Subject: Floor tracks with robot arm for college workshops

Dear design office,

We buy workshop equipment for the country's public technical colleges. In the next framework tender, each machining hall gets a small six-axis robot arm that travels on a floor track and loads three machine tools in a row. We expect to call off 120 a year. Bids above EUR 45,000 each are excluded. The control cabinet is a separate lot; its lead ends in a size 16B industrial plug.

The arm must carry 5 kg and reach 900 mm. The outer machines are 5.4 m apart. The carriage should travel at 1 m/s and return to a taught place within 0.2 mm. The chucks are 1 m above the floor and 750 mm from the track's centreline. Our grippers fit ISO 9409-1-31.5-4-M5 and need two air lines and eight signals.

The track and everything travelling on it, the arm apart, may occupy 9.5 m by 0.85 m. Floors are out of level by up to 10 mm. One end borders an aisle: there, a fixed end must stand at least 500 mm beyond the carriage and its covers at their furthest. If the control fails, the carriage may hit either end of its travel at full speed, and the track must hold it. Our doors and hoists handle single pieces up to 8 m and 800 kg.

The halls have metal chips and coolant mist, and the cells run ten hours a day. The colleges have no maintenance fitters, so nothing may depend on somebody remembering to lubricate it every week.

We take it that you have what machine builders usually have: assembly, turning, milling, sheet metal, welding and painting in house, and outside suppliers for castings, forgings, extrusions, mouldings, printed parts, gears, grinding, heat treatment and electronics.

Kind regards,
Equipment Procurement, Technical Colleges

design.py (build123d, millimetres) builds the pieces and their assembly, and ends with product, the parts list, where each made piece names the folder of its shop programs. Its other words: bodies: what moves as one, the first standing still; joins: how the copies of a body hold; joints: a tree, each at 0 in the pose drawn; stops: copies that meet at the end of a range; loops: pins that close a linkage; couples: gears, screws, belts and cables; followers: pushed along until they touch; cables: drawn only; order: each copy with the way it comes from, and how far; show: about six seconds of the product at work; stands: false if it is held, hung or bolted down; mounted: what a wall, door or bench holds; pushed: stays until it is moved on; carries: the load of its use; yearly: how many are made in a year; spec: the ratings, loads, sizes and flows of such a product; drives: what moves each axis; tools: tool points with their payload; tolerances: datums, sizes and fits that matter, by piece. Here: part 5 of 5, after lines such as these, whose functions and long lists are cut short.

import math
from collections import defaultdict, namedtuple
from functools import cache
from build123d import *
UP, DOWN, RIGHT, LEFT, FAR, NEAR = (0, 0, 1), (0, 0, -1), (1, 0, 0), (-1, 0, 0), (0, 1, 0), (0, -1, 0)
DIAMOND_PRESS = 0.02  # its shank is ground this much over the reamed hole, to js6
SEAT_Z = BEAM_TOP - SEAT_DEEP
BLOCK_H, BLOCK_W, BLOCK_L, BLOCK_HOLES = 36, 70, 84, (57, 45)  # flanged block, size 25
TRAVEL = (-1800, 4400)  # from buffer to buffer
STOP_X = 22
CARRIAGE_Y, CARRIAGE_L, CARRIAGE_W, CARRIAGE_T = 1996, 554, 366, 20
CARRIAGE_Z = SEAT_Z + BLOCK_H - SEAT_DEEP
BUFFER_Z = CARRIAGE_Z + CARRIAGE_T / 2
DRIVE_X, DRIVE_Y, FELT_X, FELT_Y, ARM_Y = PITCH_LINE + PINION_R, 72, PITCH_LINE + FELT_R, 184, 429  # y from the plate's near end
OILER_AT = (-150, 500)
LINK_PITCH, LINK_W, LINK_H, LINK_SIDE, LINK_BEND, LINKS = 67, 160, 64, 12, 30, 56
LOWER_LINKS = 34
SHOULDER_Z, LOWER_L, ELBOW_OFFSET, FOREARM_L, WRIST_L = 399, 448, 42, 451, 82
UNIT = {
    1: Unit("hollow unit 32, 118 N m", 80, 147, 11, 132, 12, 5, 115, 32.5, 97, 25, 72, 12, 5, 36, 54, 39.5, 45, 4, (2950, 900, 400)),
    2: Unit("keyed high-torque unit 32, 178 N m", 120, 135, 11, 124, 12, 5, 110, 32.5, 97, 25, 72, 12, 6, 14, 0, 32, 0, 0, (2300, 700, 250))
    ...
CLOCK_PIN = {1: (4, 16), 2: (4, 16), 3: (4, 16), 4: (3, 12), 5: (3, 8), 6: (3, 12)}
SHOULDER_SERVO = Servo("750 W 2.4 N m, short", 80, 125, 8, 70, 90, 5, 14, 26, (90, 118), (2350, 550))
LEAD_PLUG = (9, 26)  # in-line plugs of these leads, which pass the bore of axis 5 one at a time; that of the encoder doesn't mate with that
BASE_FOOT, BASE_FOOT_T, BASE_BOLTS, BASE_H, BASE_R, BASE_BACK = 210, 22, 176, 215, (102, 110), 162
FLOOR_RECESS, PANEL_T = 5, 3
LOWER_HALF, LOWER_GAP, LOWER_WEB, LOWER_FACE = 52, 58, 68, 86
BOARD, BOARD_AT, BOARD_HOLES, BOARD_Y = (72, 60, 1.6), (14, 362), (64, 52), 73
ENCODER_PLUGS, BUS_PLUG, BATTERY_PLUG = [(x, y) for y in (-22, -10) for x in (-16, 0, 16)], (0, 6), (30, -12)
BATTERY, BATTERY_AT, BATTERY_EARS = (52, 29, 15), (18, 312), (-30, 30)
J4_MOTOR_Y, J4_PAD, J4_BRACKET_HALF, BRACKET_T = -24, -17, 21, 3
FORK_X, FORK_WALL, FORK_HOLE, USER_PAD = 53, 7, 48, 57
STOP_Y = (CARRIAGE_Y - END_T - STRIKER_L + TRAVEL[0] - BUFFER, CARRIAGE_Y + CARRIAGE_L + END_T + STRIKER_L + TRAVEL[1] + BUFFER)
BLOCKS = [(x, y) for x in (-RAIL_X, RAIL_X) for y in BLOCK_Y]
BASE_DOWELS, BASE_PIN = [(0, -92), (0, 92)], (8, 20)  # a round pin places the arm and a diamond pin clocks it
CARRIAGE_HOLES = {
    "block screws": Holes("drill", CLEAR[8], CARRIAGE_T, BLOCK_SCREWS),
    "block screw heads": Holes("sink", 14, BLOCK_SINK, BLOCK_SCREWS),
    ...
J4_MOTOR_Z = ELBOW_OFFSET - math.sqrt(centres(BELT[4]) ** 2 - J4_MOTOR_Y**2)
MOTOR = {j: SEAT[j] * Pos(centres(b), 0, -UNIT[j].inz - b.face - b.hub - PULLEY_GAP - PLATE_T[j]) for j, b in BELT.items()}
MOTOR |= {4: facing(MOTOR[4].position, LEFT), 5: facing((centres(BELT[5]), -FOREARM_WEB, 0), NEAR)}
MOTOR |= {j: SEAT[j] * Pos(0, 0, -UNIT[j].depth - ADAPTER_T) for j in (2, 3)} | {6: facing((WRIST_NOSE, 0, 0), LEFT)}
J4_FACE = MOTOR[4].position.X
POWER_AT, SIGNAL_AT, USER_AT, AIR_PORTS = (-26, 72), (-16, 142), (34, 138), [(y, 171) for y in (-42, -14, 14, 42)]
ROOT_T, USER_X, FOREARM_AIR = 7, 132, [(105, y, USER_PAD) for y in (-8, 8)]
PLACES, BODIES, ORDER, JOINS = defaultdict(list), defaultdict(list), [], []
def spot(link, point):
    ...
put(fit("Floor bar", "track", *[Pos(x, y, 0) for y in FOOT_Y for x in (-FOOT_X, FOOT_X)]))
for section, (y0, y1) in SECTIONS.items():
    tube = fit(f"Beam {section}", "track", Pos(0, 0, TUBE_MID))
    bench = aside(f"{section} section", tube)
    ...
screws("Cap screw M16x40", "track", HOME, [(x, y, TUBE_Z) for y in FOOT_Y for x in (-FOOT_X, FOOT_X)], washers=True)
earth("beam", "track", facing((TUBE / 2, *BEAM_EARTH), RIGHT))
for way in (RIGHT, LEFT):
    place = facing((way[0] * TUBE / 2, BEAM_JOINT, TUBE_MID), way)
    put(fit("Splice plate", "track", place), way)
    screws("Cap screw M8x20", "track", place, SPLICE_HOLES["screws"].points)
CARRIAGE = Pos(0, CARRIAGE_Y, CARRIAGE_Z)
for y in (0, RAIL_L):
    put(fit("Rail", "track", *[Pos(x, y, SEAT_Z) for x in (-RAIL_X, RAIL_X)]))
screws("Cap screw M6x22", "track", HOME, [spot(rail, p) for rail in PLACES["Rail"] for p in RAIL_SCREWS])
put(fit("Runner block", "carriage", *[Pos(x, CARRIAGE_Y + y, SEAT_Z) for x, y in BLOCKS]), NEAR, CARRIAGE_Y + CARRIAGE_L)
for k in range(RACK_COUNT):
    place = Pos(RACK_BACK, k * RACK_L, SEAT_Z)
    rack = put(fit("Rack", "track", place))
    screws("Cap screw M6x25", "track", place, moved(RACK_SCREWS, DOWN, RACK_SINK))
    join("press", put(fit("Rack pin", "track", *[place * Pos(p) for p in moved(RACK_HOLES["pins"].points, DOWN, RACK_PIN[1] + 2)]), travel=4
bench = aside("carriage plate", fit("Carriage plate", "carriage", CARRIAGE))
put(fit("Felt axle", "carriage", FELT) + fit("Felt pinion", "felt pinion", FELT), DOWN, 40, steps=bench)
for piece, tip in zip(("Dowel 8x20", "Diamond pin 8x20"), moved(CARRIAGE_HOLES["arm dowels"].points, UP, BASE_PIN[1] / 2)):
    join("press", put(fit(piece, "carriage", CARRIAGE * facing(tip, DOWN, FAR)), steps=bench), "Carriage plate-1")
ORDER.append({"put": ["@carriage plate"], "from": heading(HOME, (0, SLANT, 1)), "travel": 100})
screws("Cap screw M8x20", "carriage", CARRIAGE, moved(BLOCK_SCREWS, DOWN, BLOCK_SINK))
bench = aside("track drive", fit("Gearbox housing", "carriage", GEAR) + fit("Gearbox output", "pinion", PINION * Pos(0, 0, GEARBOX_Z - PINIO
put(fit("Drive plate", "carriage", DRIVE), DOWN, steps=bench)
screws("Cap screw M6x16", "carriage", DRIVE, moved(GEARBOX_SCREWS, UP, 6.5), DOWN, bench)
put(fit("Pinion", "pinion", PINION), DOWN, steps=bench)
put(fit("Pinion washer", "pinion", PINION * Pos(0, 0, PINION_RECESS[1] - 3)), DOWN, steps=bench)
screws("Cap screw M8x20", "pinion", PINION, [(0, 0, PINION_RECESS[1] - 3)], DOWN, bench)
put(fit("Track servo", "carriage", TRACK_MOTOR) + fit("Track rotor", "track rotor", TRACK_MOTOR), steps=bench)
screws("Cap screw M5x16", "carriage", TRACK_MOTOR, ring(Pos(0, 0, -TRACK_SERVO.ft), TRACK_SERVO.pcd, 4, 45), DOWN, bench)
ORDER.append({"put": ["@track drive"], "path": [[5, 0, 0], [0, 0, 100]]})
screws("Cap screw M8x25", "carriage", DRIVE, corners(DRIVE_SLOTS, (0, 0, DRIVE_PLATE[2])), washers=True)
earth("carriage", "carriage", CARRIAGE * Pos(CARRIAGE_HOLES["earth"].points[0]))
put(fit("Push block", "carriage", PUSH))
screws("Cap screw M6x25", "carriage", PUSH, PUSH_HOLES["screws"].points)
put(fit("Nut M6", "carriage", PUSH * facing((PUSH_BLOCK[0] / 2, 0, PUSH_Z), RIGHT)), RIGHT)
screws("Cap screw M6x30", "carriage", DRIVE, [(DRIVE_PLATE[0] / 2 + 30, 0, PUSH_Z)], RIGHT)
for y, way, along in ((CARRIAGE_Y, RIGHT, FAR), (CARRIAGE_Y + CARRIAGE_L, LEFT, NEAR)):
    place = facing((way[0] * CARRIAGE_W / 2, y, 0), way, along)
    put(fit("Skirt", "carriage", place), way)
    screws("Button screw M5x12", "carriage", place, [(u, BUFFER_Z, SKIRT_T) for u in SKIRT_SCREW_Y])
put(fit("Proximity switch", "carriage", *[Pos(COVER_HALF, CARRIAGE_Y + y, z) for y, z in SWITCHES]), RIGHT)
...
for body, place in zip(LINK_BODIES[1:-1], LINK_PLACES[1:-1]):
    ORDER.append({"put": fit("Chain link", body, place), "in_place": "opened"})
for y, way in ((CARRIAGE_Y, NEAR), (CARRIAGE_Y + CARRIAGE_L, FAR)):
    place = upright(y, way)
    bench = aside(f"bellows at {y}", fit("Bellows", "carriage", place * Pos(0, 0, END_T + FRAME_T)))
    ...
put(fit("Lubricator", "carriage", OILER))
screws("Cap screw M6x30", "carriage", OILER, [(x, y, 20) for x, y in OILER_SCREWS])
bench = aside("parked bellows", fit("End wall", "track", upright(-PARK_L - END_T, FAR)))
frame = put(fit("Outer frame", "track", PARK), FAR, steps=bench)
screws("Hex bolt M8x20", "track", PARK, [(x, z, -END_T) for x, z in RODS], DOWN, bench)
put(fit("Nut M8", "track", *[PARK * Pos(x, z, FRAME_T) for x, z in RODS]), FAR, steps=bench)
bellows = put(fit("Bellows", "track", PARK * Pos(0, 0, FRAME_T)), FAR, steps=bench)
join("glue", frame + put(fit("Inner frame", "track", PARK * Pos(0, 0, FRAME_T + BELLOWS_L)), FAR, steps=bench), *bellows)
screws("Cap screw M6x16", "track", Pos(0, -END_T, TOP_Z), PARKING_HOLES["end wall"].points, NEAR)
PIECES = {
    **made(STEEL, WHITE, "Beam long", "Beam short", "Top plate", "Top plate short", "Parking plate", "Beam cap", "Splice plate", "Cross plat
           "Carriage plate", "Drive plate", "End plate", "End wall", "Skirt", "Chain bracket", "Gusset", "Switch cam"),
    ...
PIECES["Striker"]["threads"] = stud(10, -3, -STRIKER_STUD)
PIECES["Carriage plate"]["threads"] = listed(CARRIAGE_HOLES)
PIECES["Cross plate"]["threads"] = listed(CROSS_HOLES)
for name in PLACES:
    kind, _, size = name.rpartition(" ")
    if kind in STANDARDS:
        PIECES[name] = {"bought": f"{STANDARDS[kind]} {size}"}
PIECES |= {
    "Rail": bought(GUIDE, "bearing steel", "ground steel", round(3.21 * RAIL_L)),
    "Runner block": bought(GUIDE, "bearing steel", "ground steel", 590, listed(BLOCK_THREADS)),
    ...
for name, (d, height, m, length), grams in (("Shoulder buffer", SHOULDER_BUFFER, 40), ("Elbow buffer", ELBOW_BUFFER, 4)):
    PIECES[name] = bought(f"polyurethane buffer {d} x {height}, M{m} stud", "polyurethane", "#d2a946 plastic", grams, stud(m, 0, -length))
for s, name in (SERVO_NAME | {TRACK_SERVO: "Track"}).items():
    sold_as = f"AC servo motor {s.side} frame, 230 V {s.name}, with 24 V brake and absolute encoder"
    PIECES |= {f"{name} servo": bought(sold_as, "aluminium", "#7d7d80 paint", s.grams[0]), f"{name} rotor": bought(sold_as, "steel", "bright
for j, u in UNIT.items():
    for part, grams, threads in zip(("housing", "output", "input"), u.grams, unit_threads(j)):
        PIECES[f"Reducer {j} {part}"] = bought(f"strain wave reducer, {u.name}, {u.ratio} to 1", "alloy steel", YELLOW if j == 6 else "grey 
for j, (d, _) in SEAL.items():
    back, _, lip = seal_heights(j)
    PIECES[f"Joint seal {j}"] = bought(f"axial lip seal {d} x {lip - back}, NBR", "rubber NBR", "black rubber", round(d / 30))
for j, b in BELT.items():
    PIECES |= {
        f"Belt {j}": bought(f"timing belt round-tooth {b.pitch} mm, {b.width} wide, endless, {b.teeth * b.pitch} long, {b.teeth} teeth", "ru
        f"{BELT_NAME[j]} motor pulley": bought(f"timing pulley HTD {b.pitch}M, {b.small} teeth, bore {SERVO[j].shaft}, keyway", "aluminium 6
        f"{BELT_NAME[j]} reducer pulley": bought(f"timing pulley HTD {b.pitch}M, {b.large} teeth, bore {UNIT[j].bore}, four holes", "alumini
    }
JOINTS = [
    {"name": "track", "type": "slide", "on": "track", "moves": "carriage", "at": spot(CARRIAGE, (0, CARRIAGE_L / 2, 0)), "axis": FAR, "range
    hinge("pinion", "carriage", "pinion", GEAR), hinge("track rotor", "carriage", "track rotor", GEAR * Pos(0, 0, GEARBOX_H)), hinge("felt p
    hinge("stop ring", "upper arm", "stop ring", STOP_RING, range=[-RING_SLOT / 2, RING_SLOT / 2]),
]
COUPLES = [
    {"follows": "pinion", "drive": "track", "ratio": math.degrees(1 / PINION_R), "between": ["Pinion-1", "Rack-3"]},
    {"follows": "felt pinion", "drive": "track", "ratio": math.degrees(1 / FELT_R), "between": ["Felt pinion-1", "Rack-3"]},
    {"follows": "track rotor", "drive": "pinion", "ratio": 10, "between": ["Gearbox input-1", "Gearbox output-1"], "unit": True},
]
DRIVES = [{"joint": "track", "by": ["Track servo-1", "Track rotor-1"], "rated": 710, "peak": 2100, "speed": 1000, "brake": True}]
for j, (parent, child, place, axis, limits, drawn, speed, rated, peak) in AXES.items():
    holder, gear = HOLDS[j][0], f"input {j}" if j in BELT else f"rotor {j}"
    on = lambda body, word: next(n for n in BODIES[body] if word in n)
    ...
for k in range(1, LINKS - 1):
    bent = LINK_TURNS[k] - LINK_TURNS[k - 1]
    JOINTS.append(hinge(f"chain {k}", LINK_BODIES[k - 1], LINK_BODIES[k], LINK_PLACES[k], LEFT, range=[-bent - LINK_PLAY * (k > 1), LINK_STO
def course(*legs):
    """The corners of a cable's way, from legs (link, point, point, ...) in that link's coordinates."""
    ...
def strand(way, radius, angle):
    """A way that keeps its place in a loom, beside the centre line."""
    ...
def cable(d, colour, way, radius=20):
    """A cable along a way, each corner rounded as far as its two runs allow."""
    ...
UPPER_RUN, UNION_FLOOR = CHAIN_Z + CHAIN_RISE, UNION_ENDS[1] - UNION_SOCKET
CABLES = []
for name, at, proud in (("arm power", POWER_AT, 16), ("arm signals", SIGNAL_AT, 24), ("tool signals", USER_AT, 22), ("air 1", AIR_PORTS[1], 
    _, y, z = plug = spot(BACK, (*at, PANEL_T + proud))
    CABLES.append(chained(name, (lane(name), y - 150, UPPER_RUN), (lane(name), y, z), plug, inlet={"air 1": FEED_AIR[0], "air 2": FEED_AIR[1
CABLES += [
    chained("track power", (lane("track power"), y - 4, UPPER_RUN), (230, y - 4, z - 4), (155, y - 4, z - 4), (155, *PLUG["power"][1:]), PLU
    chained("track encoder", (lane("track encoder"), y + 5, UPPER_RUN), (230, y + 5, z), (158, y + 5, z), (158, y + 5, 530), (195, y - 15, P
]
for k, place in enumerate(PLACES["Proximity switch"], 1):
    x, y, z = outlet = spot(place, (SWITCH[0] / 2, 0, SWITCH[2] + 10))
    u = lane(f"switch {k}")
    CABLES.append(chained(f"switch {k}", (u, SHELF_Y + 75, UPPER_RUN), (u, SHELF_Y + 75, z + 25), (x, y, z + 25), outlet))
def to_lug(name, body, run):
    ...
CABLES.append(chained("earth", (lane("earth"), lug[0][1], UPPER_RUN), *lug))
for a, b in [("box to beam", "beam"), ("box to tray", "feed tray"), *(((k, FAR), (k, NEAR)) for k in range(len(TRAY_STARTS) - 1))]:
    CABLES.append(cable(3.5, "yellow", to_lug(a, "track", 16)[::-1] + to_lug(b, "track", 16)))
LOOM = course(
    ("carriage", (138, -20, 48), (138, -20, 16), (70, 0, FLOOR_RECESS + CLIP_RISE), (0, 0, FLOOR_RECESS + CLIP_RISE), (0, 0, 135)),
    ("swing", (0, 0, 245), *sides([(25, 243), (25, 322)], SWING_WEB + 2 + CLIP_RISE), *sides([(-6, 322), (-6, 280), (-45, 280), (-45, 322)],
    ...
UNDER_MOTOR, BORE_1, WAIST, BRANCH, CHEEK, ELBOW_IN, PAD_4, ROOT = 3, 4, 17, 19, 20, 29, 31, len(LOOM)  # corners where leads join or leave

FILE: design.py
def from_panel(at, behind):
    return course(("carriage", (BASE_BACK + PANEL_T - behind, *at), (135, *at)))


def from_board(plug, y):
    x, z = BOARD_AT[0] + plug[0], BOARD_AT[1] + plug[1]
    way, out = 29 + plug[0] / 2 + plug[1] / 3, -93
    return course(("lower arm", (x, -BOARD_Y - BOARD[2], z), (x, out, z), (way, out, 274), (way, y, 274)))


def to_motor(j, side):
    """The last run to a servo's power socket (side 1) or encoder socket (side -1)."""
    s, x5, z = 4 * side, MOTOR[5].position.X, PLUG_Z * side
    return course(*{
        1: [("carriage", *([(12, s, 18), (12, s, 99)] if side > 0 else [(0, s, 99)]), (MOTOR[1].position.X - 47, s, 99))],
        2: [("lower arm", *([(46, 30, 100)] if side > 0 else []), (8 + s, 28, 100), (8 + s, 28, 44), (8 + s, MOTOR[2].position.Y + SHOULDER_SERVO.sockets[0], 44))],
        3: [("upper arm", (-76, 24 + s, -4), (-76, 24 + s, 74), (0, 28 + s, 74), (0, 28 + s, 47))],
        4: [("upper arm", (J4_FACE + 47 + s, 24, J4_MOTOR_Z), (J4_FACE + 47 + s, J4_MOTOR_Y + 14, J4_MOTOR_Z))],
        5: [("forearm", (140, 0, s / 2), (122, 11, s), (x5 + 14, 11, s))],
        6: [("forearm", (136, 0, s / 2), (120, -2, z), (x5, -2, z), (x5, PLUG_Y, z))],
    }[j])


EARTH_PIN = (POWER_AT[0], POWER_AT[1] - 4)
POWER_LANES = {1: (6.7, 180, UNDER_MOTOR), 2: (6.7, 270, WAIST), 3: (6.7, 90, ELBOW_IN), 4: (4, 180, PAD_4), 5: (4, 0, ROOT), 6: (4, 60, ROOT)}  # place in the loom, and where it leaves
ENCODER_LANES = {1: (7.2, 232, BORE_1), 2: (6.2, 330, WAIST), 3: (7, 160, ELBOW_IN), 4: (7, 208, PAD_4), 5: (4.8, 135, ROOT), 6: (4.8, 105, ROOT)}
for j in UNIT:
    *place, end = POWER_LANES[j]
    pin = (POWER_AT[0] + (5 if j % 2 else -1), POWER_AT[1] + 4 * j - 2)
    CABLES.append(cable(4.5 if j < 4 else 3.5, "orange", from_panel(pin, 14) + strand(LOOM, *place)[:end] + to_motor(j, 1)))
    *place, end = ENCODER_LANES[j]
    loom = strand(LOOM, *place)
    CABLES.append(cable(2.5, "green", from_board(ENCODER_PLUGS[j - 1], -10) + (loom[end:BRANCH][::-1] if j < 3 else loom[CHEEK:end]) + to_motor(j, -1)))
CABLES += [
    cable(3, "yellow", from_panel(EARTH_PIN, 14) + to_lug("base", "carriage", 80)),
    cable(3, "yellow", from_panel(EARTH_PIN, 14) + strand(LOOM, 7.4, 20)[:BORE_1 + 2] + to_lug("swing", "swing", 62)),
    cable(5, "green", from_panel(SIGNAL_AT, 14) + strand(LOOM, 4, 120)[:BRANCH] + from_board(BUS_PLUG, -10)[::-1]),
    cable(3.5, "grey", from_panel(USER_AT, 8) + LOOM + course(("forearm", (USER_X, 0, 0), (USER_X, 0, USER_PAD - 8)))),
]
for pole, colour in ((-1, "red"), (1, "black")):
    x, z = BATTERY_AT[0] + 20 + 2 * pole, BATTERY_AT[1]
    CABLES.append(cable(1.5, colour, course(("lower arm", (x, -LOWER_WEB - 2 - BATTERY[2], z), (x, -95, z))) + from_board((BATTERY_PLUG[0] + pole, BATTERY_PLUG[1]), 0)[1::-1]))
for side, d, colour in ((1, 3.5, "orange"), (-1, 2.5, "green")):  # the leads of motor 6: a loose turn, 290 long, round the stub takes the swing of axis 5
    x, y, z = MOTOR[5].position.X, 47.5 + 2.5 * side, PLUG_Z * side
    CABLES.append(cable(d, colour, course(("forearm", (x, PLUG_Y + LEAD_PLUG[1], z), (x, y + 5, z), (-25, y, z), (-25, y, -1.1 * z), (26, y, -1.1 * z), (26, 60, -2 * side), (0, 60, -2 * side)),
                                          ("wrist", (0, 14, -2 * side)))))
for port, (x, y, z), angle in zip(AIR_PORTS[1:], FOREARM_AIR, (240, 300)):
    CABLES.append(cable(4, "blue", from_panel(port, UNION_FLOOR) + strand(LOOM, 4, angle) + course(("forearm", (133, y / 3, 0), (131, y, 28), (x, y, 28), (x, y, z - UNION_FLOOR)))))

# Grease tubes from the lubricator: one to the felt pinion, four through the plate to the blocks.
x0, y0, _ = CARRIAGE_HOLES["grease tubes"].points[0]
for k, block in enumerate([*BLOCKS, None]):
    x, high, low = OILER_AT[0] - 16 + 8 * k, CARRIAGE_T + 14, SEAT_Z + 28 - CARRIAGE_Z
    way = [(x, OILER_AT[1] - 48, high), (x, y0 + 40, high)]
    if block:
        u, v, port = x0 + math.copysign(2.2, block[0]), y0 + math.copysign(2.2, block[1] - y0), block[1] + BLOCK_L / 2 + 9
        way += [(u, v, high), (u, v, low), (u, port + 25 + 3 * k, low), (block[0], port + 25 + 3 * k, low), (block[0], port, low)]
    else:
        way += [(FELT_X, FELT_Y, high + 25), (FELT_X, FELT_Y, CARRIAGE_T + 8)]
    CABLES.append(cable(4, "white", [("carriage", Vector(spot(CARRIAGE, p))) for p in way], 13))


def posed(*angles):
    return {f"axis {j}": angle for j, angle in enumerate(angles, 1)}


def rolled(links):
    count = 180 // LINK_BEND
    lead = math.degrees(math.asin(math.tan(math.radians(LINK_BEND / 4)) / 2))
    whole, half = [LINK_BEND / 2, *[LINK_BEND] * (count - 1), LINK_BEND / 2], [lead, LINK_BEND - lead, *[LINK_BEND] * (count - 2), LINK_BEND - lead, lead]
    drawn, bends = dict(enumerate(whole, LOWER_LINKS)), dict(enumerate(half if links % 1 else whole, LOWER_LINKS - math.ceil(links)))
    free = (LOWER_LINKS - SHOW_LINKS - 1, LOWER_LINKS + count + 1)
    return {"track": 2 * LINK_PITCH * links} | {f"chain {k}": round(bends.get(k, 0) - drawn.get(k, 0), 3) for k in range(1, LINKS - 1) if k not in free}


SHOW_LINKS, PICK, LIFT, OFFER, LOAD = 24, (-30, 62, -10, 0, 33.5, -30), (-30, 15, -10, 0, 80.5, -30), (30, 10, 0, 90, 30, 90), (20, 50, -54.5, 90, 20, 180)
SHOW = [{"move": posed(*PICK) | rolled(0), "seconds": 1}, {"move": posed(*LIFT), "seconds": 0.7}]
for n in range(1, 2 * SHOW_LINKS + 1):
    arm = posed(*(round(a + (b - a) * n / (2 * SHOW_LINKS), 1) for a, b in zip(LIFT, OFFER)))
    SHOW.append({"move": arm | rolled(n / 2), "seconds": 0.2 if n in (1, 2 * SHOW_LINKS) else 0.07, "steady": True})
SHOW.append({"move": posed(*LOAD), "seconds": 1})

product = {
    "name": "Robot floor track (seventh axis) with a 5 kg six-axis arm",
    "yearly": 120,
    "pieces": PIECES,
    "bodies": dict(BODIES),
    "joins": JOINS,
    "joints": JOINTS,
    "stops": [{"joint": "track", "at": at, "between": [f"Striker-{k}", f"Buffer-{k}"]} for k, at in enumerate(TRAVEL, 1)],
    "loops": [{"between": LINK_BODIES[-2:], "at": spot(LINK_PLACES[-1], (0, 0, 0)), "axis": LEFT}],
    "couples": COUPLES,
    "tolerances": {f"Diamond pin {d}x{length}": {"features": [{"at": [0, 0, length - 2], "d": d + DIAMOND_PRESS, "size": "js6"}]}
                   for d, length in (CLOCK_PIN[4], CLOCK_PIN[1], BASE_PIN)},
    "followers": [{"joint": "stop ring", "between": ["Stop ring-1", "Stop dowel 4x12-1"], "pushed": True}],
    "drives": DRIVES,
    "tools": [{"on": "Tool flange-1", "at": spot(WRIST, (-WRIST_L, 0, 0)), "payload_kg": 5}],
    # The controller's cabinet is left out: its supply cable plugs into the feed connector, on the closed box under the tray. Rails from the cabinet:
    #   230 V AC, 16 A feeds the 325 V DC link of seven servo amplifiers; 24 V DC, 5 A feeds the brakes, switches and encoder board;
    #   5 V, 1 A from the encoder board's converter (8 to 42 V in) feeds the encoders; a 3.6 V 5.2 Ah battery keeps their turn counts for two years without power.
    # Track servo: amplifier 7 (4.8 A, 14 A peak) and brake output 7 by the 7 mm cable; its encoder by the 6 mm cable.
    # Servos 1 and 3: their amplifiers (3.5 A, 10 A peak); servo 2: amplifier 2 (4.8 A, 12 A peak); servos 4 to 6: amplifiers 4 to 6 (1 A, 3 A peak); brakes 24 V, 0.3 A each,
    #   on brake outputs 1 to 6; all by the 12 mm cable, the power socket and one orange lead each, with its earth wire.
    # Encoders 1 to 6: green leads to the encoder board, and from there a pair each to its own amplifier, with the 24 V, by the signal socket and the 9 mm cable.
    # Tool: 24 V, 0.5 A and eight signals by the 6 mm cable and the user sockets; two 6 bar air lines from the feed box's inlets, by the base's unions to the forearm's.
    # Home switch and two overtravel switches: 24 V inputs of the safety board, by the 4 mm leads.
    # The cabinet's and the cell's two-channel stop buttons, and the overtravel switches, stop the drives at peak torque, then cut them and close the brakes.
    # Breakers in the cabinet guard each rail; the board has a 1 A fuse, a diode against reversal and a clamp on 5 V, the battery a diode and a resistor.
    # Earth: yellow leads from the feed box to beam, carriage and feed tray, from tray to tray, and from the power socket to base and swing; the other links by their servos.
    "cables": CABLES,
    "order": ORDER,
    "show": SHOW,
    "carries": [{"on": ["Tool flange-1"], "newtons": 50}],
    "stands": False,
    "mounted": [name for name in BODIES["track"] if name.startswith("Floor bar")],  # by two M16 anchors each, set on site and not drawn
    "spec": {"grams": 1070000, "volts": 230, "loads": [{"on": "End stop-1", "newtons": 13000, "way": NEAR, "at": [STOP_X, STOP_Y[0], BUFFER_Z]}]},
}
